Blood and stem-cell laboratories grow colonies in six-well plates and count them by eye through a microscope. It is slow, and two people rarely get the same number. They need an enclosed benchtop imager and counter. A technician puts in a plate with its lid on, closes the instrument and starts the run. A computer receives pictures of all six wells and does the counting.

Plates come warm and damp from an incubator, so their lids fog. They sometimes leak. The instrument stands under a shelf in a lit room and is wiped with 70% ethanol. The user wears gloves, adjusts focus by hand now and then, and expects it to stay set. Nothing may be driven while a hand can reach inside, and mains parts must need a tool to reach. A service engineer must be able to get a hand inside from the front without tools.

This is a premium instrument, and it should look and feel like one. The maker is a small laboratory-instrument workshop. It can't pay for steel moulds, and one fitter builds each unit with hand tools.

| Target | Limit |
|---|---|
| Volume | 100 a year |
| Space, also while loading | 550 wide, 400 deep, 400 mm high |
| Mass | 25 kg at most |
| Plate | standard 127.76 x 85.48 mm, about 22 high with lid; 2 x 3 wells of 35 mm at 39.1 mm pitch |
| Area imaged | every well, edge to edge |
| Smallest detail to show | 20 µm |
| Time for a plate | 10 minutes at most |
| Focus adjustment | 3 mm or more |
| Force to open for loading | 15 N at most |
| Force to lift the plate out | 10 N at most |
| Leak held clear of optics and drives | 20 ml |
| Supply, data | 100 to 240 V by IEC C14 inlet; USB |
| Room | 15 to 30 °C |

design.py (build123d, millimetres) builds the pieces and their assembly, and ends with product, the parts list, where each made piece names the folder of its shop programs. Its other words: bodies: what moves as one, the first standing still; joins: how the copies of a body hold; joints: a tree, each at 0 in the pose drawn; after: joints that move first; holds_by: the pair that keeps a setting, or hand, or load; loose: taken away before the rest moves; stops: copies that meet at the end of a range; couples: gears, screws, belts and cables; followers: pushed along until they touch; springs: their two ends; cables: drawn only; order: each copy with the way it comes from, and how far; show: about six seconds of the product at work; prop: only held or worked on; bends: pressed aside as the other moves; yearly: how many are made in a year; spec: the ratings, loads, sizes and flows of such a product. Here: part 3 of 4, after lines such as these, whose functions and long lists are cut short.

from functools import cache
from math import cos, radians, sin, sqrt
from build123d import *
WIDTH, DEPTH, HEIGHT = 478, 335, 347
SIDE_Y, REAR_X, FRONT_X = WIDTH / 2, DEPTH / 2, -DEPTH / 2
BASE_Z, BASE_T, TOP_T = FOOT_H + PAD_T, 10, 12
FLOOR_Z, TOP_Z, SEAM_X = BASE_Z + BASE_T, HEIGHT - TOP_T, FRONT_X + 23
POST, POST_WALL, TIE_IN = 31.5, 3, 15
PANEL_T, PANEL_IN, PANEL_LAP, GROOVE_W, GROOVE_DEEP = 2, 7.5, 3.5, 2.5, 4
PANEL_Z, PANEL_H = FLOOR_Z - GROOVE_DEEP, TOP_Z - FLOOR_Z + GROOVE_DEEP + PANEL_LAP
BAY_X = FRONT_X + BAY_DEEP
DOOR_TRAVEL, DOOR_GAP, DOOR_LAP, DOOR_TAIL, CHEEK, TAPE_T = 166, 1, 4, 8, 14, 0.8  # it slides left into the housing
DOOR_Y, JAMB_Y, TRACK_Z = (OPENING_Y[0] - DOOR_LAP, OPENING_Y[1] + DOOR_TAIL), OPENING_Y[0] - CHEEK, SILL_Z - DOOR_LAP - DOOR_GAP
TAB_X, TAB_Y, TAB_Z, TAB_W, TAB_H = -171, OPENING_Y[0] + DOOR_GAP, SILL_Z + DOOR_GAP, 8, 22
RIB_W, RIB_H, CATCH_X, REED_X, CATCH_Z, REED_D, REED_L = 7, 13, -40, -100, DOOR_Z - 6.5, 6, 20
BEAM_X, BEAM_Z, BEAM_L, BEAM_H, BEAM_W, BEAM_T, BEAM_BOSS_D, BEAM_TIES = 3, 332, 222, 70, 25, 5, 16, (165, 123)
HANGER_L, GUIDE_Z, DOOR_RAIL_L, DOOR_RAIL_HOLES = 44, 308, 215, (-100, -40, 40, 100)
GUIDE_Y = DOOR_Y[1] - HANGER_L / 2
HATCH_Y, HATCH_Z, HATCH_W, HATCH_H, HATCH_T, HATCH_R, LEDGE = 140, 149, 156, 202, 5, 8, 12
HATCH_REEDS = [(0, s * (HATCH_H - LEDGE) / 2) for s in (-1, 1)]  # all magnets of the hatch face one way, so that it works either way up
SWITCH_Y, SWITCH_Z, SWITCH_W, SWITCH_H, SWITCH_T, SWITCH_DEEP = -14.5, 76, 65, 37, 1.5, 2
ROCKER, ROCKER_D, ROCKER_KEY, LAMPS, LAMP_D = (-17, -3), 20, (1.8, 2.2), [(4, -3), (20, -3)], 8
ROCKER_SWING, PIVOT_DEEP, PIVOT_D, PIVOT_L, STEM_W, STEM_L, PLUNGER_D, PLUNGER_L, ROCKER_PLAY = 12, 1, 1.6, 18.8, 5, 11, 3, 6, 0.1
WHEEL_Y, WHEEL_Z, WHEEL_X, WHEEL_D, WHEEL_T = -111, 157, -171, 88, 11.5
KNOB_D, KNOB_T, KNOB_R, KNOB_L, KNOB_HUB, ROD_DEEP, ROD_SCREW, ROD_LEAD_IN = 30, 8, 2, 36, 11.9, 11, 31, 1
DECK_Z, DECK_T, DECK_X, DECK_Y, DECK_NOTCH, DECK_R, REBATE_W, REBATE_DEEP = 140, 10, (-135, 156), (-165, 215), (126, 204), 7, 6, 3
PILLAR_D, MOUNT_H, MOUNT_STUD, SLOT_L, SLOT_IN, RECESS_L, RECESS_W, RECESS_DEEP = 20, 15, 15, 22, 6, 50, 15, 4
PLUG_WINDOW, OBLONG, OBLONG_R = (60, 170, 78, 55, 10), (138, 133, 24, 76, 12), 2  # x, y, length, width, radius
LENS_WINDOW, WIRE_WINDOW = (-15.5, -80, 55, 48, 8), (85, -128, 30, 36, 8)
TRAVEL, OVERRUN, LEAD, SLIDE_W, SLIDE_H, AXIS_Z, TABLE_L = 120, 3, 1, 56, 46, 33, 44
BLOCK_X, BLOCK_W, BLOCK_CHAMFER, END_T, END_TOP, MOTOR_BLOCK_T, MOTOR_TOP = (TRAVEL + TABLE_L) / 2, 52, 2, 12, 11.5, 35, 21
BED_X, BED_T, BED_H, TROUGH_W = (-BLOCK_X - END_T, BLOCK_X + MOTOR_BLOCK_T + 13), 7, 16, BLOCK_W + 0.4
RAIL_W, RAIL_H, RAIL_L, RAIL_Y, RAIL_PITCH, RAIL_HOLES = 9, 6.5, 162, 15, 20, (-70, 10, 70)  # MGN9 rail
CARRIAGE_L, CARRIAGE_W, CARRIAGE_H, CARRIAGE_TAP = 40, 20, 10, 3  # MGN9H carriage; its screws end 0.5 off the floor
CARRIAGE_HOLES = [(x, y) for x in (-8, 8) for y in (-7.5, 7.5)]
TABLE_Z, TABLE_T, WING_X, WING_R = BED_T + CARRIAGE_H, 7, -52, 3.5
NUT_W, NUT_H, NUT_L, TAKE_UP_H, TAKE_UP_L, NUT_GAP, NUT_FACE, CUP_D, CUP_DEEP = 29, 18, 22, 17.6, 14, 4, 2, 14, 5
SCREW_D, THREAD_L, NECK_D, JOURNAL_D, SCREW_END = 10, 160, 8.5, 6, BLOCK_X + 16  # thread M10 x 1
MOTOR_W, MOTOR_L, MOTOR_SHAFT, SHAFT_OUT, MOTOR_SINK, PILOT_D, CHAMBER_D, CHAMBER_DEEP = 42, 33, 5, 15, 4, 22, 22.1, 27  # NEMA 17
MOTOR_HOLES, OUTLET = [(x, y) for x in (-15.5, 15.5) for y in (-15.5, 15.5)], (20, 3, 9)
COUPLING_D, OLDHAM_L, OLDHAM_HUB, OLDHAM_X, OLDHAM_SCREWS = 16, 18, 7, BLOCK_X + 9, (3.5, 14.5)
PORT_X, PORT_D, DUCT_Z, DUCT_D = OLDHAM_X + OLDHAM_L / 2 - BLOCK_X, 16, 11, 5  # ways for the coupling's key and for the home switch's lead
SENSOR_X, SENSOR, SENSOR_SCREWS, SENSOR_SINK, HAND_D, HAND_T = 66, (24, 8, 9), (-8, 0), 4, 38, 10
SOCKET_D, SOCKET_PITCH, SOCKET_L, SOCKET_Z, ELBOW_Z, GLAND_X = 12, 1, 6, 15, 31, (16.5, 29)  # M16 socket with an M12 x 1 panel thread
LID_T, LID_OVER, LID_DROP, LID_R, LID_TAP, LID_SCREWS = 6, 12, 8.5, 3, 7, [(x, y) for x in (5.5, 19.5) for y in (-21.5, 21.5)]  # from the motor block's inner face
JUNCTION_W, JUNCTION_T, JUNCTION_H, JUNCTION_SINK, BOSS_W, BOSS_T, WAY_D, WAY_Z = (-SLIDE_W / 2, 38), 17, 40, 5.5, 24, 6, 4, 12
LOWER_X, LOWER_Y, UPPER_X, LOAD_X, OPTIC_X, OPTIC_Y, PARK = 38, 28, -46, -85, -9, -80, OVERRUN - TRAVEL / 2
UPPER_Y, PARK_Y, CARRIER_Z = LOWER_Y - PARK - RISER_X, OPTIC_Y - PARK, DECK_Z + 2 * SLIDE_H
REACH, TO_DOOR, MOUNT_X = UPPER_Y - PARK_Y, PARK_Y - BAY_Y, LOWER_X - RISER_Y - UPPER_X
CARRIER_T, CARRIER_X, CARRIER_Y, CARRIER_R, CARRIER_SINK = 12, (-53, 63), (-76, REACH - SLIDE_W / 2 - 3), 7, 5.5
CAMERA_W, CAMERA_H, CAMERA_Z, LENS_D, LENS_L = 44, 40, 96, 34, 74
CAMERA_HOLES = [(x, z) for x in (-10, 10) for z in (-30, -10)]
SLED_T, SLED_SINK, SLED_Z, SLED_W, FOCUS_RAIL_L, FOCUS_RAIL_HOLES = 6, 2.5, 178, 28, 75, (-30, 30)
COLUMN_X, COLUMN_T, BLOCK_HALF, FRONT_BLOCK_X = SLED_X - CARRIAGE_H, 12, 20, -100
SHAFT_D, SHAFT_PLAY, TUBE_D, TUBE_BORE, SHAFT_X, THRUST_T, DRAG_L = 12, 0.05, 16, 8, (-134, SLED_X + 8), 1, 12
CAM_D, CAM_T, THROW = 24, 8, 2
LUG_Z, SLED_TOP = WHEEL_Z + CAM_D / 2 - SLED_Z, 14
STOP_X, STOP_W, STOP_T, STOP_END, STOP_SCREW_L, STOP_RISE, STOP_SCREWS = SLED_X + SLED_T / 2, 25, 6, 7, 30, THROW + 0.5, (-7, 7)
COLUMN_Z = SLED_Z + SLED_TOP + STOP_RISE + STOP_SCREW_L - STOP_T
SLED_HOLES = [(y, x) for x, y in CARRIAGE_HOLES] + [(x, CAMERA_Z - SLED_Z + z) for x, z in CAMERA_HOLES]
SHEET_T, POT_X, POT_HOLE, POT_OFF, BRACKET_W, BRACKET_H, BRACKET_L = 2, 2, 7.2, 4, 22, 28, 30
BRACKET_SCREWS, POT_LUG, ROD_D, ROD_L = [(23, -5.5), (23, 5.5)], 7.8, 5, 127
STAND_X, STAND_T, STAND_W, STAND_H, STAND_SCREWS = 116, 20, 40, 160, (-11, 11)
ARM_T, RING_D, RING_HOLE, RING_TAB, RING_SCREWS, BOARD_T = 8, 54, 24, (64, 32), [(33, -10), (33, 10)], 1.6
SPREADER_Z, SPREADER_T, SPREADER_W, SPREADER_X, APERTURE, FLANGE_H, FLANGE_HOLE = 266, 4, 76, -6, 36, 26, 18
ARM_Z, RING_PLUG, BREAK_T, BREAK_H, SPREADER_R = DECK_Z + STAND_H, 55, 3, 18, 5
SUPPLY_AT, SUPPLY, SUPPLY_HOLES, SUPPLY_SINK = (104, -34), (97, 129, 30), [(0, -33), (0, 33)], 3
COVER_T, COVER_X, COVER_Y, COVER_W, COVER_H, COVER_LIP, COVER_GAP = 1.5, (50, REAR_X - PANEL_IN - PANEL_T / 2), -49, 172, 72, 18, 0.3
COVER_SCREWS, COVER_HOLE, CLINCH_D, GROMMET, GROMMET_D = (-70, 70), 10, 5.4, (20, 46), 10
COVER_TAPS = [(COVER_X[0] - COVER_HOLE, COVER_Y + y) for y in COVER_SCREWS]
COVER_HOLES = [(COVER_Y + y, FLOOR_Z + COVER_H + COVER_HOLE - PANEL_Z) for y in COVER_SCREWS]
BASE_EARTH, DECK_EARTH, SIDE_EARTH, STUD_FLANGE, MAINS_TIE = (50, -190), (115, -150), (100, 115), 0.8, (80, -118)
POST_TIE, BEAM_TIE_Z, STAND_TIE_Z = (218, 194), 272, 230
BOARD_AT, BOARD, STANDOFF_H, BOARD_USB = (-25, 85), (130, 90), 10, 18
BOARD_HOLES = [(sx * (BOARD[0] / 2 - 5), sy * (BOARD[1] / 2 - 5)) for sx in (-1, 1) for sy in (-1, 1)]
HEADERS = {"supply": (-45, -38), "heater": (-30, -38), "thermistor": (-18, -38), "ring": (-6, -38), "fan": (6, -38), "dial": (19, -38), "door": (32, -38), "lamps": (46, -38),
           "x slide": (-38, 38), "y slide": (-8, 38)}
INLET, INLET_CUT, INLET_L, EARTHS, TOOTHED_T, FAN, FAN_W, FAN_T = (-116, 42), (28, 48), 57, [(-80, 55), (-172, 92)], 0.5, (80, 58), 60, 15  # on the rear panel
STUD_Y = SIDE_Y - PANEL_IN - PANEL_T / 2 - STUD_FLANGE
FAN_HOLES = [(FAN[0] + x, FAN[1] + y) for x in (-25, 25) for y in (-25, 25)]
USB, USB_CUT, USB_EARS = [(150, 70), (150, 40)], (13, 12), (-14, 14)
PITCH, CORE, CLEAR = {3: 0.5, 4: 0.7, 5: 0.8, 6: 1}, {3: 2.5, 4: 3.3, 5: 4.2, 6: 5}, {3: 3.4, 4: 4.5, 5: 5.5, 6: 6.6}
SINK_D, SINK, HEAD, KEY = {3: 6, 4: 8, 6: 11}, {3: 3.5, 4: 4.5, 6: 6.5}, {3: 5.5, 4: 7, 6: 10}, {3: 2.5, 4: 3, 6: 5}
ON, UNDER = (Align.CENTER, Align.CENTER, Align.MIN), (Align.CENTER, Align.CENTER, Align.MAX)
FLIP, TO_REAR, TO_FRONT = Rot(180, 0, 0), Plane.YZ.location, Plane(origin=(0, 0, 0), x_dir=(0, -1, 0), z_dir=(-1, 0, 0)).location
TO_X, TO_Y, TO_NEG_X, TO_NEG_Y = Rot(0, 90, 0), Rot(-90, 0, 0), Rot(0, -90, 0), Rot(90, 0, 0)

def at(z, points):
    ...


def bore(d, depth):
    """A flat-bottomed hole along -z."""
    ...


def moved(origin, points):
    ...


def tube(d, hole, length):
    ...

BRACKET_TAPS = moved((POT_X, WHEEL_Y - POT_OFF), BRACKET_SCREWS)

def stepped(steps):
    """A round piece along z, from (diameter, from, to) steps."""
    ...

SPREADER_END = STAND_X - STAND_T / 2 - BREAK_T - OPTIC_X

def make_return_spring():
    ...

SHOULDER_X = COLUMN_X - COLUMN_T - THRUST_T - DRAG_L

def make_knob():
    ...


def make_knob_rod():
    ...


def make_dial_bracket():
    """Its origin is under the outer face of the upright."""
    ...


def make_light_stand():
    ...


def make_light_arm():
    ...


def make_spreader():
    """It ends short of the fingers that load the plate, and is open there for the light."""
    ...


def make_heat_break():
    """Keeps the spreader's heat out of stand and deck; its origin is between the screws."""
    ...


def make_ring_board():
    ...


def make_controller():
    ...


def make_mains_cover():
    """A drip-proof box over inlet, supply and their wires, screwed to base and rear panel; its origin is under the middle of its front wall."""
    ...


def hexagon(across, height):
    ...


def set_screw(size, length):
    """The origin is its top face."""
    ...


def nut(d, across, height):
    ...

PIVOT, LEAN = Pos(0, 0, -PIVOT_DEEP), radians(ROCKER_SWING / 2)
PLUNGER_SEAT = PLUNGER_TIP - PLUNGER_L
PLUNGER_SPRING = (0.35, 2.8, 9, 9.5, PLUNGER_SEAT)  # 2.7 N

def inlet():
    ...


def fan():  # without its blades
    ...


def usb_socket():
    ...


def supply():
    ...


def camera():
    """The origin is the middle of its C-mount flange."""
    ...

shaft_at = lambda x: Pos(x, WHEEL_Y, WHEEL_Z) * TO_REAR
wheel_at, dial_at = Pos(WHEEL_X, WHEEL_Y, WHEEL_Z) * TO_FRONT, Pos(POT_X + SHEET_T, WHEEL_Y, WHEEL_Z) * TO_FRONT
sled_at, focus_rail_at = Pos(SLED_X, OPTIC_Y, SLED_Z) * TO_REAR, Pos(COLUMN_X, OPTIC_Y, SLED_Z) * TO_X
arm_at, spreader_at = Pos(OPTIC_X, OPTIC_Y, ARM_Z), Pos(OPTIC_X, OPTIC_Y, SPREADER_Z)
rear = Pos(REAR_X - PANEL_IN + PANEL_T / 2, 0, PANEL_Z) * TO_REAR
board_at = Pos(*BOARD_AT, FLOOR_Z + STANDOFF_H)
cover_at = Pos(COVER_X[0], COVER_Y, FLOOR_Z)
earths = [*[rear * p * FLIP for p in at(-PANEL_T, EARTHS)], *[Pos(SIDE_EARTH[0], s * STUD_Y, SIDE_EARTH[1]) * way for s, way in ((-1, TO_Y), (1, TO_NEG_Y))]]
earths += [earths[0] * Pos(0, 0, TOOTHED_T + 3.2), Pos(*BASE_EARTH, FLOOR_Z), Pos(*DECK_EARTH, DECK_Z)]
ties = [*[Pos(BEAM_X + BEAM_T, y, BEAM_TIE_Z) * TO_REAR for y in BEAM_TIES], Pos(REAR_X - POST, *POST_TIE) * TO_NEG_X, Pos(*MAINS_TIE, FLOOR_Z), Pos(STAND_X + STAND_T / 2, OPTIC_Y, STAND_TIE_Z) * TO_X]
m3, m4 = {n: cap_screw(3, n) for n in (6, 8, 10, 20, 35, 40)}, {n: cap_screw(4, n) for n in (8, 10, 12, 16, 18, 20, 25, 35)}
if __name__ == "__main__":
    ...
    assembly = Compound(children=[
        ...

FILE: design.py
        Pos(STOP_X, WHEEL_Y, SLED_Z + SLED_TOP) * make_return_spring(),  # Return spring-1
        Pos(OPTIC_X, OPTIC_Y, CAMERA_Z) * camera(),  # Camera-1
        *[sled_at * p * FLIP * m3[10] for p in at(0, SLED_HOLES[4:])],  # Camera screw
        Pos(OPTIC_X, OPTIC_Y, CAMERA_Z) * (stepped([(25.4, -4, 0), (LENS_D - 4, 0, 20), (LENS_D, 20, LENS_L)]) - Pos(0, 0, LENS_L) * bore(26, 4)),  # Lens-1
        wheel_at * make_knob(),  # Knob-1
        shaft_at(WHEEL_X + KNOB_L - ROD_DEEP + 1) * make_knob_rod(),  # Knob rod-1
        wheel_at * Pos(0, ROD_D / 2 + 3, -ROD_SCREW) * TO_Y * set_screw(3, 3),  # Rod screw-1
        Pos(POT_X, WHEEL_Y - POT_OFF, DECK_Z) * Rot(0, 0, 180) * make_dial_bracket(),  # Dial bracket-1
        *[p * m3[8] for p in at(DECK_Z + SHEET_T, BRACKET_TAPS)],  # Bracket screw
        dial_at * (stepped([(17, -9, 0), (7, 0, 7)]) + Pos(POT_LUG, 0) * Box(1.2, 2.8, 2.5, align=ON) - Pos(0, 0, 7) * bore(JOURNAL_D + 0.06, 12)),  # Potentiometer-1
        dial_at * stepped([(JOURNAL_D, -5, 20.5)]),  # Potentiometer shaft-1
        dial_at * Pos(0, 0, SHEET_T) * nut(7, 10, 2),  # Dial nut-1
        Pos(STAND_X, OPTIC_Y, DECK_Z) * make_light_stand(),  # Light stand-1
        arm_at * make_light_arm(),  # Light arm-1
        *[Pos(STAND_X, OPTIC_Y + y, ARM_Z + ARM_T - SINK[4]) * m4[12] for y in STAND_SCREWS],  # Arm screw
        arm_at * FLIP * make_ring_board(),  # Ring board-1
        *[arm_at * FLIP * p * m3[8] for p in at(BOARD_T, RING_SCREWS)],  # Ring screw
        spreader_at * Pos(SPREADER_END, 0, FLANGE_HOLE) * TO_REAR * make_heat_break(),  # Heat break-1
        spreader_at * make_spreader(),  # Spreader-1
        *[spreader_at * Pos(SPREADER_END - SPREADER_T, y, FLANGE_HOLE) * TO_NEG_X * m4[16] for y in STAND_SCREWS],  # Spreader screw
        spreader_at * Pos(52, 0, SPREADER_T) * Box(60, 70, 1, align=ON),  # Heater-1
        spreader_at * Pos(90, -25, SPREADER_T) * Box(8, 20, 4, align=ON),  # Cut-out-1
        *[p * (Box(19, 19, 2, align=ON) + Box(9, 9, 5, align=ON) - Pos(0, 0, 2) * Box(9, 4, 1.5, align=ON)) for p in ties],  # Tie mount
        Pos(*SUPPLY_AT, FLOOR_Z) * supply(),  # Supply-1
        *[p * FLIP * m3[10] for p in at(BASE_Z + SUPPLY_SINK, moved(SUPPLY_AT, SUPPLY_HOLES))],  # Supply screw
        *[p * (hexagon(5.5, STANDOFF_H) + bore(3, 6) - Pos(0, 0, STANDOFF_H) * bore(3, 6)) for p in at(FLOOR_Z, moved(BOARD_AT, BOARD_HOLES))],  # Standoff
        board_at * make_controller(),  # Controller-1
        *[board_at * p * m3[6] for p in at(BOARD_T, BOARD_HOLES)],  # Board screw
        rear * Pos(*INLET) * inlet(),  # Inlet-1
        cover_at * make_mains_cover(),  # Mains cover-1
        *[rear * p * FLIP * (stepped([(CLINCH_D, -0.9, 0), (7.9, 0, 2)]) - Cylinder(4 / 2, 5)) for p in at(-PANEL_T - COVER_T, COVER_HOLES)],  # Cover nut
        *[p * m4[8] for p in at(FLOOR_Z + COVER_T, COVER_TAPS) + [rear * q for q in at(0, COVER_HOLES)]],  # Cover screw
        cover_at * Pos(GROMMET[0], COVER_W / 2, GROMMET[1]) * TO_Y * (stepped([(14, -COVER_T - 2, -COVER_T), (GROMMET_D, -COVER_T, 0), (14, 0, 2)]) - Cylinder(3, 10)),  # Grommet-1
        *[rear * p * FLIP * stepped([(4, 0, 16)]) for p in at(0, EARTHS)],  # Earth stud
        *[p * stepped([(5.5, -STUD_FLANGE, 0), (4, 0, 7.2)]) for p in earths[2:4]],  # Weld stud
        *[p * tube(8, 4.3, TOOTHED_T) for p in earths],  # Toothed washer
        *[p * Pos(0, 0, TOOTHED_T) * nut(4, 7, 3.2) for p in earths[:5]],  # Earth nut
        *[p * Pos(0, 0, TOOTHED_T) * m4[8] for p in earths[5:]],  # Earth screw
        rear * Pos(*FAN, -PANEL_T) * fan(),  # Fan-1
        *[rear * p * m4[25] for p in at(0, FAN_HOLES)],  # Fan screw
        *[rear * p * FLIP * (nut(4, 7, 3.2) + tube(6.6, 4, 5)) for p in at(-PANEL_T - FAN_T, FAN_HOLES)],  # Fan nut
        *[rear * p * usb_socket() for p in at(-PANEL_T, USB)],  # USB socket
        *[rear * Pos(x + e, y) * m3[6] for x, y in USB for e in USB_EARS],  # USB screw
    ])


# ---- The product
def copies(name, count, first=1):
    return [f"{name}-{first + k}" for k in range(count)]


PER_SLIDE = {"Rail": 2, "Carriage": 2, "Rail screw": 6, "Block screw": 4, "Motor screw": 4, "Table screw": 8, "Nut screw": 2, "Outer ring": 2, "Inner ring": 2, "Coupling screw": 2, "Switch screw": 2, "Slide cover screw": 4}


def of(k, *names):
    """The copies of these pieces in slide k: 0 is the lower, 1 the upper."""
    return [c for name in names for c in copies(name, PER_SLIDE.get(name, 1), 1 + k * PER_SLIDE.get(name, 1))]


def thread(d, start, end, male=False, pitch=None):
    return {"male": male, "d": d, "pitch": pitch or PITCH[d], "from": list(start), "to": list(end)}


def made(name, material, finish, **more):
    return {name: {"folder": name.lower().replace(" ", "_").replace("-", "_"), "material": material, "finish": finish, **more}}


def put(names, way=None, travel=0, **more):
    return {"put": [names] if isinstance(names, str) else names, **({"from": way, "travel": travel} if way else {}), **more}


def group(name, *steps):
    return {"group": name, "steps": list(steps)}


UP, DOWN, FORE, AFT, LEFT, RIGHT = [0, 0, 1], [0, 0, -1], [-1, 0, 0], [1, 0, 0], [0, 1, 0], [0, -1, 0]
ALLOY, SHEET, RESIN, STAINLESS, WIRE = "aluminium 6061-T6", "aluminium 5052-H32", "cast polyurethane", "stainless steel 303", "stainless steel 304"
BLUE, GREY, PALE, BLACK = "#1f4468 paint", "#a3aba8 paint", "#c9cdca paint", "#202124 anodised aluminium"
STANDARD = {"ISO4762 M3x6": ["Spring screw", "Sled screw", "Board screw", "USB screw", "Table screw"],
            "ISO4762 M3x8": ["Rail screw", "Focus rail screw", "Door rail screw", "Door screw", "Bracket screw", "Ring screw", "Socket cover screw"],
            "ISO4762 M3x10": ["Camera screw", "Supply screw", "Switch screw"], "ISO4762 M3x20": ["Nut screw"], "ISO4762 M3x35": ["Motor screw"], "ISO4762 M3x40": ["Connector screw"],
            "ISO4762 M4x8": ["Earth screw", "Cover screw"], "ISO4762 M4x10": ["Block screw"], "ISO4762 M4x12": ["Arm screw"], "ISO4762 M4x16": ["Bed screw", "Spreader screw", "Stop plate screw"],
            "ISO4762 M4x18": ["Lug screw"], "ISO4762 M4x20": ["Deck screw"], "ISO4762 M4x25": ["Fan screw", "Bar screw"], "ISO4762 M4x35": ["Stack screw", "Carrier screw"],
            "ISO4017 M4x30": ["Stop screw"], "ISO4762 M6x12": ["Foot screw"], "ISO4762 M6x16": ["Pillar screw"], "ISO7380 M3x6": ["Slide cover screw"], "ISO7380 M4x12": ["Top screw"],
            "ISO4026 M3x3": ["Rod screw"], "ISO4026 M4x5": ["Coupling screw"], "ISO4026 M4x6": ["Hub screw"], "ISO4026 M4x16": ["Knob screw"],
            "ISO4032 M4": ["Earth nut"], "ISO10511 M4": ["Fan nut"], "ISO4032 M5": ["Tie nut"], "ISO4032 M6": ["Deck nut"], "ROD M5x328": ["Tie rod"], "STUD M4x16": ["Earth stud"],
            "ISO7089 M3": ["Door washer"], "ISO7089 M4": ["Lug washer"], "ISO7089 M5": ["Tie washer"], "CLINCH M4": ["Cover nut"], "MAGNET 6x3": ["Door magnet", "Hatch magnet"], "BEARING 626": ["Outer ring", "Inner ring"]}
STEPPER, PLUG = "stepper motor NEMA 17, 24 V drive, 0.8 A, double shaft", "right-angle M16 plug, 8 poles, 60 V 3 A"
GUIDE, SHORT_GUIDE, DOOR_GUIDE = (f"linear guide MGN9H, rail {length}" for length in (RAIL_L, FOCUS_RAIL_L, DOOR_RAIL_L))
DIAL, MAIN_SWITCH = "potentiometer 10 k, 6 mm shaft, M7 bush", f"round rocker switch 20 mm, 24 V 6 A, operating force 4 N, plunger spring 1 N/mm, free length {PLUNGER_SPRING[3]}"
CARRIAGE_THREADS = [thread(3, (x, y, CARRIAGE_H), (x, y, CARRIAGE_H - CARRIAGE_TAP)) for x, y in CARRIAGE_HOLES]
FIXED = ("Bed", "Rail", "Rail screw", "End block", "Motor block", "Block screw", "Outer ring", "Wave spring", "Motor", "Motor screw", "Home switch", "Switch screw", "Slide cover", "Slide cover screw",
         "Stage socket", "Stage plug", "Plug gland")
MOVING = ("Carriage", "Lead nut", "Nut spring", "Take-up nut", "Table screw", "Nut screw")
TURNING = ("Lead screw", "Inner ring", "Oldham coupling", "Coupling screw", "Motor shaft", "Motor knob", "Knob screw")
TABLES = ("Lower table-1", "Upper table-1")


def slide_group(k, motor_way, table_way, right_way, left_way):
    """One slide: the drive is built from its motor outward, takes the bed with its table, and is covered."""
    (far_outer, near_outer), (far_inner, near_inner), (screw_side, motor_side) = of(k, "Outer ring"), of(k, "Inner ring"), of(k, "Coupling screw")
    rails, runners, cover_screws = of(k, "Rail"), of(k, "Carriage"), of(k, "Slide cover screw")
    return group(f"slide {k + 1}", put(of(k, "Motor", "Motor shaft")), put(of(k, "Motor knob"), motor_way, 20), put(of(k, "Knob screw"), UP, 25),
                 put(of(k, "Oldham coupling"), table_way, 25), put(motor_side, UP, 25), put(of(k, "Motor block"), table_way, 40), put(of(k, "Motor screw"), table_way, 45),
                 put([near_outer, near_inner], table_way, 15), put(of(k, "Lead screw"), table_way, 30),
                 put(screw_side, UP, 30), *[put(of(k, name), table_way, 60) for name in ("Take-up nut", "Nut spring", "Lead nut")], put([far_outer, far_inner], table_way, 15),
                 put(of(k, "Wave spring"), table_way, 15), put(of(k, "End block"), table_way, 15),
                 group(f"bed {k + 1}", put(of(k, "Bed")), *[put(list(pair), UP, 20) for pair in zip(rails, runners)], put(of(k, "Rail screw"), UP, 20, aside={c: [27 * v for v in motor_way] for c in runners}),
                       put(of(k, "Home switch"), UP, 20), put(of(k, "Switch screw"), UP, 20), put(TABLES[k], UP, 20), put(of(k, "Table screw"), UP, 20)),
                 put(f"@bed {k + 1}", DOWN, 30), put(of(k, "Block screw"), DOWN, 20), put(of(k, "Nut screw"), UP, 30),
                 put(of(k, "Slide cover"), UP, 35), put(cover_screws[:2], right_way, 10), put(cover_screws[2:], left_way, 10))


def cable(d, colour, *points):
    """Through (place, heading) on the frame, or (body, place, heading)."""
    return {"d": d, "finish": f"{colour} plastic", "through": [[p[0] if len(p) == 3 else "frame", list(p[-2]), p[-1]] for p in points]}


def header(name, pin=0):
    """Down into a header of the controller."""
    x, y = BOARD_AT[0] + HEADERS[name][0] + pin, BOARD_AT[1] + HEADERS[name][1]
    return ((x, y, 70), DOWN), ((x, y, FLOOR_Z + STANDOFF_H + BOARD_T + 2), DOWN)


def leads(name, colours, *points, pin=0):
    """Single wires, side by side, from a part to a header."""
    shifts = [2.5 * (k - (len(colours) - 1) / 2) for k in range(len(colours))]
    return [cable(1.4, colour, *[((x, y + s, z), way) for (x, y, z), way in points], *header(name, pin + s)) for s, colour in zip(shifts, colours)]


def bundle(colours, *points):
    """Up to four thin wires that run together."""
    shifts = [Vector(s, s, t) for s in (-0.55, 0.55) for t in (-0.55, 0.55)]
    return [cable(1.1, colour, *[(*p[:-2], shift + p[-2], p[-1]) for p in points]) for shift, colour in zip(shifts, colours)]


def terminal(k):
    """On the supply: live, neutral, earth, minus, plus."""
    return SUPPLY_AT[0] + 22 - 11 * k, SUPPLY_AT[1] - SUPPLY[1] / 2 + 7, FLOOR_Z + 16


def down_window(k):
    """Down through the deck's right window, side by side, and forward over the mains cover."""
    x, y = WIRE_WINDOW[0] - 10 + 5 * k, WIRE_WINDOW[1]
    return ((x, y, DECK_Z + 12), DOWN), ((x, y, DECK_Z - 12), DOWN), ((COVER_X[0] + 4 * k - 12, -40, DECK_Z - 30), LEFT)


def through_grommet(k):
    x, z = COVER_X[0] + GROMMET[0] + 2.2 * k - 1.1, FLOOR_Z + GROMMET[1]
    return ((x, -55, z), LEFT), ((x, COVER_Y + COVER_W / 2 + 5, z), LEFT), ((COVER_X[0] - 5, 55 + 3 * k, z + 5), FORE)


def on_rear(place, inward):
    return INSIDE_X - inward, place[0], PANEL_Z + place[1]


def down_stand(k):
    """From the light's head along the tie mount behind its stand."""
    x, y = STAND_X + STAND_T / 2 + 7, OPTIC_Y + 3 * k - 4
    return ((STAND_X - 20, OPTIC_Y - 44 - 2 * k, 285), AFT), ((x, OPTIC_Y - 26, 275 - 2 * k), LEFT), ((x, y, STAND_TIE_Z + 20), DOWN), ((x, y, STAND_TIE_Z - 20), DOWN), ((STAND_X, WIRE_WINDOW[1] + 3 * k, 175), FORE), *down_window(k + 1)


def along_beam(k):
    """From the door's switch along the tie mounts on cross member and post, and down past the deck's edge."""
    x, z, post = BEAM_X + BEAM_T + 7, BEAM_TIE_Z + 2 * k - 1, (REAR_X - POST - 7, POST_TIE[0] + 2 * k - 1)
    return (((REED_X + 2.5 * k - 1.25, DOOR_Y[0] - 1 - REED_L, CATCH_Z), RIGHT), ((-20, JAMB_Y - 22, CATCH_Z + 2 * k), AFT), ((x + 2 * k, -60, CATCH_Z), LEFT), ((x, BEAM_TIES[1] - 15, z), LEFT), ((x, BEAM_TIES[0] + 15, z), LEFT),
            ((70, SIDE_Y - 17, z), AFT), ((*post, POST_TIE[1] + 15), DOWN), ((*post, POST_TIE[1] - 15), DOWN), ((112 - 3 * k, DECK_Y[1] + 7, DECK_Z - 5), DOWN))


INSIDE_X = COVER_X[1]
BOND_AT = on_rear(EARTHS[1], 3)
INLET_AT = [(INSIDE_X + PANEL_T - INLET_L, INLET[0] + y, PANEL_Z + INLET[1] + z) for y, z in ((-7, -12), (7, -12), (0, 12))]
ROCKER_AT = [(BAY_X + SWITCH_DEEP - SWITCH_T + 18, SWITCH_Y - ROCKER[0], SWITCH_Z + ROCKER[1] + z) for z in (-4, 4)]
FOIL_Z, OUTLET_X, OUTLET_Z = SPREADER_Z + SPREADER_T + 1, BLOCK_X + MOTOR_BLOCK_T + MOTOR_L / 2, AXIS_Z + (MOTOR_W + OUTLET[1]) / 2
HATCH_REED_AT = [(FRONT_X + HATCH_T + 1 + REED_L, HATCH_Y + y, HATCH_Z + HATCH_REEDS[0][1]) for y in (-1.25, 1.25)]
UPPER_Z, JUNCTION_Y, SENSOR_END = DECK_Z + SLIDE_H, LOWER_Y - BED_X[0], SENSOR_X + SENSOR[0] / 2
LID_AT = [(UPPER_X + BLOCK_X + PORT_X + SOCKET_D / 2, UPPER_Y + y, UPPER_Z + AXIS_Z + MOTOR_TOP + 1.5) for y in (-1.2, 1.2)]
WAY_AT = [((x, JUNCTION_Y + JUNCTION_T / 2, DECK_Z + WAY_Z), FORE) for x in (LOWER_X + SLIDE_W / 2, LOWER_X + 4)]
PAIR, COILS, SENSING, PE = ("red", "black"), ("black", "orange", "red", "blue"), ("brown", "black", "blue"), "green and yellow"
CABLES = [
    # They end in plugs, sleeved receptacles or ring lugs and are tied to the mounts; ends and ties are left off
    *[cable(2.4, colour, (INLET_AT[k], FORE), ((MAINS_TIE[0], MAINS_TIE[1] + 2.5 * k - 1.25, FLOOR_Z + 7), FORE), ((62 + 3 * k, -112, 50), UP), ((100 - 8 * k, -96, 70 - 5 * k), AFT), (terminal(k), DOWN))
      for k, colour in enumerate(("brown", "blue"))],
    # The inlet's earth goes on its stud first, under a nut of its own, and the supply's under a second; the other stud bonds base, deck and side panels
    cable(2.4, PE, (INLET_AT[2], FORE), ((90, -100, 84), LEFT), ((120, -84, 84), AFT), (on_rear(EARTHS[0], 2), AFT)),
    cable(2.4, PE, (on_rear(EARTHS[0], 6), FORE), ((120, -86, 72), FORE), (terminal(2), DOWN)),
    cable(2.4, PE, (BOND_AT, FORE), ((60, -190, 90), DOWN), ((*BASE_EARTH, FLOOR_Z + 3), DOWN)),
    cable(2.4, PE, (BOND_AT, FORE), ((DECK_EARTH[0], -180, 140), UP), ((DECK_EARTH[0], DECK_Y[0], DECK_Z + 14), LEFT), ((*DECK_EARTH, DECK_Z + 3), DOWN)),
    cable(2.4, PE, (BOND_AT, FORE), ((SIDE_EARTH[0], 5 - STUD_Y, SIDE_EARTH[1]), RIGHT)),
    cable(2.4, PE, (BOND_AT, FORE), ((118, -150, 120), LEFT), ((118, 170, 120), LEFT), ((SIDE_EARTH[0], STUD_Y - 5, SIDE_EARTH[1]), LEFT)),
    cable(2, "red", (terminal(4), UP), *through_grommet(0), (ROCKER_AT[0], FORE)),
    cable(2, "red", (ROCKER_AT[1], AFT), *header("supply", -1.25)),
    cable(2, "black", (terminal(3), UP), *through_grommet(1), *header("supply", 1.25)),
    *[wire for k, (x, z) in enumerate(LAMPS) for wire in leads("lamps", PAIR, ((BAY_X + SWITCH_DEEP - SWITCH_T + 16, SWITCH_Y - x, SWITCH_Z + z), AFT), ((-20, -5 * k, 80), AFT), pin=5 * k - 2.5)],
    # The reed switches of door and hatch lie in series
    cable(1.4, "red", *along_beam(0), ((40, 170, 90), FORE), *header("door", -1)),
    cable(1.4, "black", *along_beam(1), ((-60, 165, 60), FORE), (HATCH_REED_AT[1], FORE)),
    cable(1.4, "black", (HATCH_REED_AT[0], AFT), ((-100, 90, 75), RIGHT), *header("door", 1)),
    *leads("dial", ("red", "white", "black"), ((POT_X + SHEET_T + 5, WHEEL_Y - 8, WHEEL_Z), RIGHT), ((LOWER_X, WIRE_WINDOW[1] - 22, WHEEL_Z + 5), AFT), *down_window(0)),
    *leads("ring", PAIR, ((OPTIC_X + RING_PLUG, OPTIC_Y, ARM_Z - BOARD_T - 2), DOWN), *down_stand(0)),
    cable(1.6, "red", ((OPTIC_X + 90, OPTIC_Y - 35, FOIL_Z + 1), RIGHT), *down_stand(1), *header("heater", -1.25)),
    cable(1.6, "red", ((OPTIC_X + 90, OPTIC_Y - 15, FOIL_Z + 1), LEFT), ((OPTIC_X + 78, OPTIC_Y - 5, FOIL_Z), DOWN)),
    cable(1.6, "black", ((OPTIC_X + 78, OPTIC_Y - 14, FOIL_Z), UP), *down_stand(2), *header("heater", 1.25)),
    *leads("thermistor", ("white", "white"), ((OPTIC_X + 70, OPTIC_Y - 28, FOIL_Z), UP), *down_stand(3)),
    # The motor and the home switch of each slide are wired to its socket
    *bundle(COILS, ((LOWER_X + OUTLET[0] / 2, LOWER_Y - OUTLET_X, DECK_Z + OUTLET_Z), AFT), ((70, -100, DECK_Z + 42), DOWN), ((71, -65, DECK_Z + 2), LEFT), ((71, 110, DECK_Z + 2), LEFT), *WAY_AT),
    *bundle(SENSING, ((LOWER_X, LOWER_Y - SENSOR_END, DECK_Z + DUCT_Z - 1), RIGHT), ((LOWER_X, LOWER_Y - BED_X[1], DECK_Z + DUCT_Z - 1.5), RIGHT), ((60, -115, DECK_Z + 4), AFT), ((74, -90, DECK_Z + 2), LEFT),
            ((74, 110, DECK_Z + 2), LEFT), *WAY_AT),
    *bundle(COILS, ("y table", (UPPER_X + OUTLET_X - OUTLET[2] / 2, UPPER_Y - 1.2, LID_AT[0][2]), FORE), ("y table", LID_AT[0], FORE)),
    *bundle(SENSING, ("y table", (UPPER_X + SENSOR_END, UPPER_Y, UPPER_Z + DUCT_Z - 1), AFT), ("y table", (UPPER_X + BED_X[1] - 6, UPPER_Y, UPPER_Z + DUCT_Z - 1.5), AFT),
            ("y table", (UPPER_X + BED_X[1] + 6, UPPER_Y - 20, UPPER_Z + 8), RIGHT), ("y table", (UPPER_X + OUTLET_X, UPPER_Y - 27, UPPER_Z + AXIS_Z + 12), UP),
            ("y table", (UPPER_X + OUTLET_X - 8, UPPER_Y - 16, UPPER_Z + OUTLET_Z + 3), LEFT), ("y table", (LID_AT[1][0] + 13, *LID_AT[1][1:]), FORE), ("y table", LID_AT[1], FORE)),
    cable(6, "black", ((LOWER_X + GLAND_X[1], JUNCTION_Y + JUNCTION_T + BOSS_T + ELBOW_Z, DECK_Z + SOCKET_Z), AFT), ((92, 178, DECK_Z - 12), DOWN), ((45, 160, 100), FORE), *header("y slide")),
    cable(6, "black", ("y table", (UPPER_X + BLOCK_X + PORT_X + GLAND_X[1], UPPER_Y, UPPER_Z + AXIS_Z + MOTOR_TOP + LID_T + ELBOW_Z), AFT), ((140, 45, 290), RIGHT), ((148, 15, 250), DOWN),
          ((146, 80, 205), [0, 0.7, -0.7]), ((OBLONG[0], OBLONG[1] - 5, DECK_Z - 5), DOWN), ((95, 128, 106), FORE), *header("x slide")),
    *leads("fan", PAIR, ((INSIDE_X - FAN_T, FAN[0] - 22, PANEL_Z + FAN[1]), FORE)),
    cable(4, "black", ("camera", (OPTIC_X + CAMERA_W / 2, OPTIC_Y, CAMERA_Z - 28), AFT), ((38, -55, 75), LEFT), ((38, 70, 88), LEFT), ((100, USB[0][0], 90), AFT), (on_rear(USB[0], 26), AFT)),
    cable(4, "black", ((BOARD_AT[0] + BOARD[0] / 2 - 2, BOARD_AT[1] + BOARD_USB, FLOOR_Z + STANDOFF_H + 7), AFT), ((85, 150, 55), LEFT), (on_rear(USB[1], 26), AFT)),
]
TAB_AT, NEST_AT = [TAB_X + 5, TAB_Y + TAB_W / 2, TAB_Z + TAB_H / 2], [LOAD_X, PARK_Y, CARRIER_Z + CARRIER_T + 3]
RUN, TURNS = [-OVERRUN, TRAVEL - OVERRUN], 360 / LEAD

PIVOT_AT, STEM_WAY = [BAY_X + SWITCH_DEEP - SWITCH_T + PIVOT_DEEP, SWITCH_Y - ROCKER[0], SWITCH_Z + ROCKER[1]], [cos(LEAN), 0, sin(LEAN)]
PLUNGER_AT = [p + PLUNGER_SEAT * way for p, way in zip(PIVOT_AT, STEM_WAY)]
SPRING_PAIRS = [[c, "Plate-1"] for c in copies("Nest spring", 2)]

product = {
    "name": "Automated colony counter",
    "yearly": 100,
    "pieces": {
        **made("Base", ALLOY, BLUE), **made("Front", RESIN, BLUE), **made("Top", RESIN, BLUE), **made("Post", "aluminium 6063-T6", BLUE), **made("Hatch", RESIN, BLUE), **made("Door", RESIN, PALE),
        **made("Side panel", SHEET, GREY), **made("Rear panel", SHEET, GREY), **made("Switch plate", SHEET, PALE), **made("Foot", ALLOY, PALE), **made("Pad", "rubber NBR", "#5a3a2c rubber"),
        **made("Pillar", ALLOY, "aluminium"), **made("Deck", ALLOY, BLACK), **made("Bed", ALLOY, BLACK), **made("End block", ALLOY, BLACK), **made("Motor block", ALLOY, BLACK),
        **made("Lower table", ALLOY, BLACK), **made("Upper table", ALLOY, BLACK), **made("Riser", ALLOY, BLACK), **made("Stage bar", ALLOY, BLACK), **made("Slide cover", SHEET, BLACK),
        **made("Connector block", ALLOY, BLACK, threads=[thread(SOCKET_D, (0, SOCKET_Z, JUNCTION_T + BOSS_T), (0, SOCKET_Z, 0), False, SOCKET_PITCH)]),
        **made("Socket cover", ALLOY, BLACK, threads=[thread(SOCKET_D, (PORT_X, 0, LID_T), (PORT_X, 0, 0), False, SOCKET_PITCH)]), **made("Cross member", "aluminium 6063-T6", BLACK),
        **made("Lead screw", "stainless steel 304", "stainless steel", threads=[thread(SCREW_D, (0, 0, -THREAD_L / 2), (0, 0, THREAD_L / 2), True, LEAD)]),
        **made("Lead nut", "acetal (POM)", "white plastic", threads=[thread(SCREW_D, (0, 0, -CUP_DEEP), (0, 0, -NUT_L), False, LEAD)]),
        **made("Coupling", ALLOY, "aluminium"), **made("Motor knob", ALLOY, "#d9a018 anodised aluminium"), **made("Carrier", ALLOY, BLACK),
        **made("Nest spring", "stainless spring steel 301", "stainless steel", flexible=True), **made("Column", ALLOY, BLACK), **made("Shaft block", ALLOY, BLACK), **made("Focus shaft", "brass C360", "brass"),
        **made("Eccentric", "brass C360", "brass"), **made("Camera sled", ALLOY, BLACK), **made("Wheel", ALLOY, PALE), **made("Knob", "brass C360", PALE), **made("Knob rod", STAINLESS, "stainless steel"),
        **made("Dial bracket", SHEET, "aluminium"), **made("Light stand", ALLOY, BLACK), **made("Light arm", ALLOY, BLACK), **made("Spreader", SHEET, BLACK),
        **made("Ring board", "FR4", "black plastic"), **made("Controller", "FR4", "green plastic"), **made("Heat break", "acetal (POM)", "black plastic"),
        **made("Take-up nut", "acetal (POM)", "white plastic", threads=[thread(SCREW_D, (0, 0, -CUP_DEEP), (0, 0, -TAKE_UP_L), False, LEAD)]),
        **made("Nut spring", WIRE, "stainless steel"), **made("Drag spring", WIRE, "stainless steel"), **made("Return spring", WIRE, "stainless steel"),
        **made("Stop plate", ALLOY, BLACK), **made("Nest glass", "borosilicate glass 3.3", "clear"), **made("Mains cover", SHEET, "aluminium"),
        **{name: {"bought": size} for size, names in STANDARD.items() for name in names},
        "Lug insert": {"bought": "cast-in brass insert M4 x 8", "finish": "brass", "threads": [thread(4, (0, 0, 0), (0, 0, 8))]},
        "Tie insert": {"bought": "cast-in brass insert M5 x 8", "finish": "brass", "threads": [thread(5, (0, 0, 0), (0, 0, 8))]},
        "Rubber mount": {"bought": "anti-vibration mount 20 x 15, two studs M6 x 15", "finish": "black rubber", "grams": 18,
                         "threads": [thread(6, (0, 0, 0), (0, 0, -MOUNT_STUD), True), thread(6, (0, 0, MOUNT_H), (0, 0, MOUNT_H + MOUNT_STUD), True)]},
        "Rail": {"bought": GUIDE, "finish": "steel", "grams": 61},
        "Carriage": {"bought": GUIDE, "finish": "steel", "grams": 26, "threads": CARRIAGE_THREADS},
        "Focus rail": {"bought": SHORT_GUIDE, "finish": "steel", "grams": 28},
        "Focus carriage": {"bought": SHORT_GUIDE, "finish": "steel", "grams": 26, "threads": CARRIAGE_THREADS},
        "Door rail": {"bought": DOOR_GUIDE, "finish": "steel", "grams": 81},
        "Door carriage": {"bought": DOOR_GUIDE, "finish": "steel", "grams": 26, "threads": CARRIAGE_THREADS},
        "Glide tape": {"bought": "self-adhesive UHMW-PE glide tape 6 x 0.8, acrylic adhesive", "finish": "white plastic", "grams": 2},
        "Wave spring": {"bought": "bearing preload wave spring 19 x 15 x 0.25, 3 high when free, 50 N at 1.6", "finish": "stainless steel", "grams": 0.2},
        "Oldham coupling": {"bought": "Oldham coupling 16 x 18, bores 5 and 6, 0.7 N m, 1 mm offset", "finish": "aluminium", "grams": 8,
                            "threads": [thread(4, (0, COUPLING_D / 2, z), (0, d / 2, z)) for d, z in zip((JOURNAL_D, MOTOR_SHAFT), OLDHAM_SCREWS)]},
        "Thrust washer": {"bought": "shim washer DIN 988 12 x 18 x 1", "finish": "steel", "grams": 1},
        "Grommet": {"bought": "rubber grommet for a hole of 10 in sheet of 1.5, bore 6", "finish": "black rubber", "material": "rubber EPDM", "grams": 1},
        "Motor": {"bought": STEPPER, "finish": "black paint", "grams": 220, "threads": [thread(3, (x, y, 0), (x, y, -4.5)) for x, y in MOTOR_HOLES]},
        "Motor shaft": {"bought": STEPPER, "finish": "steel", "grams": 9},
        "Stage socket": {"bought": "M16 panel socket, 8 poles, 60 V 3 A, panel thread M12 x 1", "finish": "nickel", "grams": 14,
                         "threads": [thread(SOCKET_D, (0, 0, 0), (0, 0, -SOCKET_L), True, SOCKET_PITCH), thread(16, (0, 0, 2.5), (0, 0, 13), True, 0.75)]},
        "Stage plug": {"bought": PLUG, "finish": "nickel", "grams": 42, "threads": [thread(16, (0, 0, 5.5), (0, 0, 13), False, 0.75)]},
        "Plug gland": {"bought": PLUG, "finish": "black plastic", "material": "PA6", "grams": 2},
        "Home switch": {"bought": "inductive proximity switch 8 x 9 x 24, top sensing, factor 1 (range 2.5 mm on aluminium), 24 V, NPN", "finish": "black plastic", "grams": 8},
        **{name: {"bought": "reed switch 6 x 20, 5 V", "finish": "white plastic", "grams": 2} for name in ("Door switch", "Hatch switch")},
        "Power switch": {"bought": MAIN_SWITCH, "finish": "black plastic", "material": "PA6", "grams": 5},
        "Rocker": {"bought": MAIN_SWITCH, "finish": "black plastic", "material": "PA6", "grams": 1},
        "Plunger": {"bought": MAIN_SWITCH, "finish": "white plastic", "material": "acetal (POM)", "grams": 0.05},
        "Plunger spring": {"bought": MAIN_SWITCH, "finish": "stainless steel", "material": WIRE, "grams": 0.06},
        "Contact blade": {"bought": MAIN_SWITCH, "finish": "brass", "material": "brass C260", "grams": 0.14},
        "Lamp": {"bought": "snap-in LED panel lamp 8 mm, 24 V 0.2 W", "finish": "black plastic", "material": "PA6", "grams": 2},
        "Plate": {"bought": "SBS 6-well plate", "finish": "clear", "material": "PS medical", "grams": 50, "prop": True},
        "Plate lid": {"bought": "SBS plate lid", "finish": "clear", "material": "PS medical", "grams": 17, "prop": True},
        "Camera": {"bought": "colour CCD camera, C-mount, USB, 5 V 2.5 W", "finish": "black paint", "grams": 130,
                   "threads": [thread(25.4, (0, 0, 0), (0, 0, -5), False, 0.794)] + [thread(3, (-CAMERA_W / 2, y, z), (5 - CAMERA_W / 2, y, z)) for y, z in CAMERA_HOLES]},
        "Lens": {"bought": "macro lens 1x, C-mount, working distance 70", "finish": "black paint", "grams": 150, "threads": [thread(25.4, (0, 0, 0), (0, 0, -4), True, 0.794)]},
        "Potentiometer": {"bought": DIAL, "finish": "zinc steel", "grams": 7, "threads": [thread(7, (0, 0, 0), (0, 0, 7), True, 0.75)]},
        "Potentiometer shaft": {"bought": DIAL, "finish": "aluminium", "grams": 2},
        "Dial nut": {"bought": "panel nut M7 x 0.75", "finish": "zinc steel", "threads": [thread(7, (0, 0, 0), (0, 0, 2), False, 0.75)]},
        "Heater": {"bought": "self-adhesive foil heater 24 V 20 W with thermistor", "finish": "#b5651d plastic", "grams": 8},
        "Cut-out": {"bought": "thermal cut-out 60 C, 24 V 2 A", "finish": "white plastic", "grams": 2},
        "Tie mount": {"bought": "self-adhesive cable tie mount 19 x 19", "finish": "white plastic", "material": "ABS", "grams": 1},
        "Supply": {"bought": "enclosed power supply 100 to 240 V in, 24 V 100 W out, terminal cover", "finish": "aluminium", "grams": 340, "threads": [thread(3, (x, y, 0), (x, y, 4)) for x, y in SUPPLY_HOLES]},
        "Standoff": {"bought": "hexagon standoff M3 x 10, male and female", "finish": "brass", "threads": [thread(3, (0, 0, 0), (0, 0, -6), True), thread(3, (0, 0, STANDOFF_H), (0, 0, STANDOFF_H - 6))]},
        "Inlet": {"bought": "snap-in IEC C14 mains inlet 250 V with switch, filter, fuse F 2 A and insulating boot", "finish": "black plastic", "material": "PA6", "grams": 60},
        "Weld stud": {"bought": "aluminium weld stud ISO 13918 PT M4 x 8", "material": SHEET, "finish": "aluminium", "threads": [thread(4, (0, 0, 0), (0, 0, 7.2), True)]},
        "Toothed washer": {"bought": "toothed lock washer DIN 6798 A M4", "finish": "zinc steel"},
        "Fan": {"bought": "fan 60 x 15, 24 V 1.5 W", "finish": "black plastic", "grams": 40},
        "USB socket": {"bought": "panel-mount USB B socket with lead", "finish": "black plastic", "grams": 15, "threads": [thread(3, (x, 0, 0), (x, 0, -6)) for x in USB_EARS]},
    },
    "bodies": {
        "frame": ["Base-1"],
        "y table": of(0, *MOVING) + of(1, *FIXED) + [TABLES[0], "Riser-1", "Stage bar-1", "Bar screw-1", "Socket cover-1"] + copies("Stack screw", 4) + copies("Socket cover screw", 4), "y screw": of(0, *TURNING),
        "x table": of(1, *MOVING) + [TABLES[1], "Carrier-1", "Nest glass-1"] + copies("Riser", 2, 2) + copies("Carrier screw", 4) + copies("Nest spring", 2) + copies("Spring screw", 2), "x screw": of(1, *TURNING),
        "door": ["Door-1", "Door carriage-1"] + copies("Door magnet", 2, 2) + copies("Door washer", 4) + copies("Door screw", 4),
        "plate": ["Plate-1", "Plate lid-1"], "hatch": ["Hatch-1"] + copies("Hatch magnet", 6, 5), "rocker": ["Rocker-1", "Plunger spring-1"], "plunger": ["Plunger-1"],
        "wheel": ["Focus shaft-1", "Wheel-1", "Eccentric-1"] + copies("Hub screw", 2),
        "camera": ["Camera sled-1", "Focus carriage-1", "Camera-1", "Lens-1"] + copies("Sled screw", 4) + copies("Camera screw", 4),
        "knob": ["Knob-1", "Knob rod-1", "Rod screw-1", "Coupling-1", "Potentiometer shaft-1"] + copies("Coupling screw", 2, 5),
    },
    # "overmould": the inserts are cast in; "press": the earth studs and the cover's nuts are clinched, the studs' heads flush
    # Thread locker holds the set screws of the slides and the eccentric, the screws of both slides and the sled and the deck's nuts, and is listed as no join
    # Each tie rod has its nut welded on as a head, so that a socket takes it out again
    "joins": [*[[f"Pad-{k}", f"Foot-{k}", "glue"] for k in (1, 2, 3, 4)],
              *[[c, "Front-1", "overmould"] for c in copies("Lug insert", 3)], *[[c, "Top-1", "overmould"] for c in copies("Lug insert", 5, 4) + copies("Tie insert", 2)],
              *[[c, "Top-1", "glue"] for c in ("Door magnet-1", "Door switch-1")], *[[c, "Door-1", "glue"] for c in copies("Door magnet", 2, 2)], *[[c, "Hatch-1", "glue"] for c in copies("Hatch magnet", 6, 5)],
              *[[c, "Front-1", "glue"] for c in ["Glide tape-1", "Hatch switch-1", "Switch plate-1"] + copies("Hatch magnet", 4)],
              *[[c, "Switch plate-1", "snap"] for c in ("Power switch-1", "Lamp-1", "Lamp-2")], ["Inlet-1", "Rear panel-1", "snap"], ["Grommet-1", "Mains cover-1", "snap"],
              *[join for k in (1, 2) for join in ([f"Earth stud-{k}", "Rear panel-1", "press"], [f"Cover nut-{k}", "Mains cover-1", "press"], [f"Tie nut-{k}", f"Tie rod-{k}", "weld"])],
              ["Heater-1", "Spreader-1", "glue"], ["Cut-out-1", "Spreader-1", "glue"], *[[c, on, "glue"] for c, on in zip(copies("Tie mount", 5), ("Cross member-1", "Cross member-1", "Post-2", "Base-1", "Light stand-1"))],
              *[[f"Weld stud-{k}", f"Side panel-{k}", "weld"] for k in (1, 2)],
              ["Nest glass-1", "Carrier-1", "glue"], ["Plate lid-1", "Plate-1", "rests"]],
    "joints": [
        # The door slides left into the housing until its tab lies in the cheek's notch; the magnets hold it shut
        {"name": "door", "type": "slide", "on": "frame", "moves": "door", "at": [BEAM_X, GUIDE_Y, GUIDE_Z], "axis": LEFT, "range": [0, DOOR_TRAVEL], "holds_by": ["Door magnet-2", "Door magnet-1"]},
        {"name": "y", "type": "slide", "on": "frame", "moves": "y table", "at": [LOWER_X, LOWER_Y - PARK, DECK_Z + TABLE_Z], "axis": RIGHT, "range": RUN},
        {"name": "y screw", "type": "hinge", "on": "frame", "moves": "y screw", "at": [LOWER_X, LOWER_Y, DECK_Z + AXIS_Z], "axis": LEFT, "range": [TURNS * end for end in RUN]},
        {"name": "x", "type": "slide", "on": "y table", "moves": "x table", "at": [UPPER_X + PARK, UPPER_Y, UPPER_Z + TABLE_Z], "axis": AFT, "range": RUN},
        {"name": "x screw", "type": "hinge", "on": "y table", "moves": "x screw", "at": [UPPER_X, UPPER_Y, UPPER_Z + AXIS_Z], "axis": FORE, "range": [TURNS * end for end in RUN]},
        {"name": "plate", "type": "slide", "on": "x table", "moves": "plate", "at": [LOAD_X, PARK_Y, CARRIER_Z], "axis": UP, "range": [0, 260], "loose": True, "after": {"door": DOOR_TRAVEL, "y screw": TURNS * TO_DOOR, "y": TO_DOOR}},
        {"name": "focus", "type": "hinge", "on": "frame", "moves": "wheel", "at": [COLUMN_X, WHEEL_Y, WHEEL_Z], "axis": AFT, "holds_by": ["Drag spring-1", "Focus shaft-1"]},
        {"name": "camera", "type": "slide", "on": "frame", "moves": "camera", "at": [COLUMN_X, OPTIC_Y, SLED_Z], "axis": UP, "range": [-THROW, STOP_RISE]},
        {"name": "brightness", "type": "hinge", "on": "frame", "moves": "knob", "at": [POT_X, WHEEL_Y, WHEEL_Z], "axis": AFT, "range": [-150, 150], "holds_by": ["Potentiometer shaft-1", "Potentiometer-1"]},
        {"name": "power", "type": "hinge", "on": "frame", "moves": "rocker", "at": PIVOT_AT, "axis": LEFT, "range": [0, ROCKER_SWING], "holds_by": ["Plunger-1", "Contact blade-1"]},
        {"name": "plunger", "type": "slide", "on": "rocker", "moves": "plunger", "at": PLUNGER_AT, "axis": STEM_WAY, "range": [-0.5, 0]},
        # The hatch stands in its seat and four pairs of magnets hold it there; one pair is named
        {"name": "hatch", "type": "slide", "on": "frame", "moves": "hatch", "at": [FRONT_X, HATCH_Y, HATCH_Z], "axis": FORE, "range": [0, 30], "loose": True, "holds_by": ["Hatch magnet-5", "Hatch magnet-1"]},
    ],
    "stops": [{"joint": "door", "at": 0, "between": ["Door-1", "Front-1"]}, {"joint": "door", "at": DOOR_TRAVEL, "between": ["Door-1", "Front-1"]},
              *[{"joint": "power", "at": end, "between": ["Rocker-1", "Power switch-1"]} for end in (0, ROCKER_SWING)],
              {"joint": "camera", "at": STOP_RISE, "between": ["Camera sled-1", "Stop screw-1"]},
              *[{"joint": axis, "at": end, "between": [TABLES[k], *of(k, block)]} for k, axis in enumerate("yx") for end, block in zip(RUN, ("End block", "Motor block"))]],
    "couples": [{"follows": axis, "drive": f"{axis} screw", "ratio": LEAD / 360, "between": of(k, name, "Lead screw")} for k, axis in enumerate("yx") for name in ("Lead nut", "Take-up nut")],
    "followers": [{"joint": "camera", "between": ["Camera sled-1", "Eccentric-1"], "toward": -1}, {"joint": "plunger", "between": ["Plunger-1", "Contact blade-1"], "toward": 1}],
    "springs": [{"copy": "Return spring-1", "from": ["camera", [STOP_X, WHEEL_Y, SLED_Z + SLED_TOP]], "to": ["frame", [STOP_X, WHEEL_Y, COLUMN_Z]]},
                {"copy": "Drag spring-1", "from": ["wheel", [SHOULDER_X, WHEEL_Y, WHEEL_Z]], "to": ["frame", [SHOULDER_X + DRAG_L, WHEEL_Y, WHEEL_Z]]},
                {"copy": "Plunger spring-1", "from": ["plunger", PLUNGER_AT], "to": ["rocker", PIVOT_AT]}],
    "bends": SPRING_PAIRS,
    "cables": CABLES,
    "spec": {
        # The size is the housing's, without wheel and door tab; the watts are the supply's rating, of which about 40 are drawn
        "size": [DEPTH, WIDTH, HEIGHT], "volts": 230, "watts": 100, "hot": {"Heater-1": 50}, "range_c": [15, 30], "wetted": ["Plate-1"], "meets": ["water", "ethanol"],
        "mates": [["Carrier-1", "SBS nest"], ["Plate-1", "SBS plate"], ["Plate-1", "wells 6"], ["Camera-1", "C-mount female"], ["Lens-1", "C-mount male"], ["Motor block-1", "NEMA 17"]],
        "work": [{"drive": f"{axis} screw", "by": "motor", "out": axis, "travel": TRAVEL, "newtons": 20, "rated": 200} for axis in "xy"],
        "acts": [
            {"act": "key press", "joint": "power", "from": 0, "to": ROCKER_SWING, "grip": "Rocker-1", "at": [BAY_X - 3.5, SWITCH_Y - ROCKER[0], SWITCH_Z + ROCKER[1] + 5], "hold": "Base-1",
             "by": ["Plunger spring-1", ["Plunger-1", "Contact blade-1"]], "curve": [[0, 4], [3, 2.1], [6, 0.6], [9, -0.8], [11.8, -2], [ROCKER_SWING, 4]], "source": "worked"},
            {"act": "slide open", "joint": "door", "from": 0, "to": DOOR_TRAVEL, "grip": "Door-1", "at": TAB_AT, "hold": "Base-1", "by": ["Door magnet-1", "Door magnet-2"],
             "curve": [[0, 9], [1, 4], [3, 1.5], [8, 0.7], [DOOR_TRAVEL, 0.6]], "source": "worked"},
            {"act": "plate in nest", "joint": "plate", "from": 20, "to": 0, "grip": "Plate-1", "at": NEST_AT, "hold": "Base-1", "by": SPRING_PAIRS,
             "curve": [[20, -0.7], [5, -0.7], [3, 2.2], [2, 3], [1, 2.2], [0, 2.2]], "source": "worked"},
            {"act": "slide shut", "joint": "door", "from": DOOR_TRAVEL, "to": 0, "grip": "Door-1", "at": TAB_AT, "hold": "Base-1", "by": ["Door magnet-1", "Door magnet-2"],
             "curve": [[DOOR_TRAVEL, 0.6], [8, 0.5], [3, -0.3], [1, -3], [0, -8]], "source": "worked"},
            {"act": "focus", "joint": "focus", "from": -90, "to": 90, "grip": "Wheel-1", "at": [WHEEL_X + 6, WHEEL_Y, WHEEL_Z + WHEEL_D / 2], "hold": "Base-1", "by": ["Drag spring-1", "Return spring-1", ["Eccentric-1", "Camera sled-1"]],
             "curve": [[-90, 55], [0, 40], [90, 55]], "source": "worked"},
            {"act": "set brightness", "joint": "brightness", "from": -150, "to": 150, "grip": "Knob-1", "at": [WHEEL_X + 3, WHEEL_Y, WHEEL_Z + KNOB_D / 2], "hold": "Base-1", "by": ["grease"],
             "curve": [[-150, 15], [150, 15]], "source": "usual"},
            {"act": "lift plate out", "joint": "plate", "from": 0, "to": 100, "grip": "Plate-1", "at": NEST_AT, "hold": "Base-1", "by": SPRING_PAIRS,
             "curve": [[0, 5], [1.3, 5], [2, 2.2], [5, 0.7], [100, 0.7]], "source": "worked"},
        ]},
    # The set screws of wheel and knob are started early and tightened last, straight down through the open door with the stage run back
    "order": [
        put("Base-1"), put(["Toothed washer-6", "Tie mount-4"], UP, 10), put("Earth screw-1", UP, 15), put("Supply-1", UP, 20), put(copies("Supply screw", 2), DOWN, 20), put(copies("Standoff", 4), UP, 40), put("Controller-1", UP, 30), put(copies("Board screw", 4), UP, 30),
        group("rear", put("Rear panel-1"), put(copies("Earth stud", 2), AFT, 20), put(copies("Toothed washer", 2), FORE, 20), put(copies("Earth nut", 2), FORE, 20), put("Toothed washer-5", FORE, 20), put("Earth nut-5", FORE, 20),
              put("Inlet-1", AFT, 65), put(["Fan-1"] + copies("USB socket", 2), FORE, 20), put(copies("Fan screw", 4) + copies("USB screw", 4), AFT, 30), put(copies("Fan nut", 4), FORE, 15)),
        put("@rear", path=[[0, 0, 6], [90, 0, 0]]),
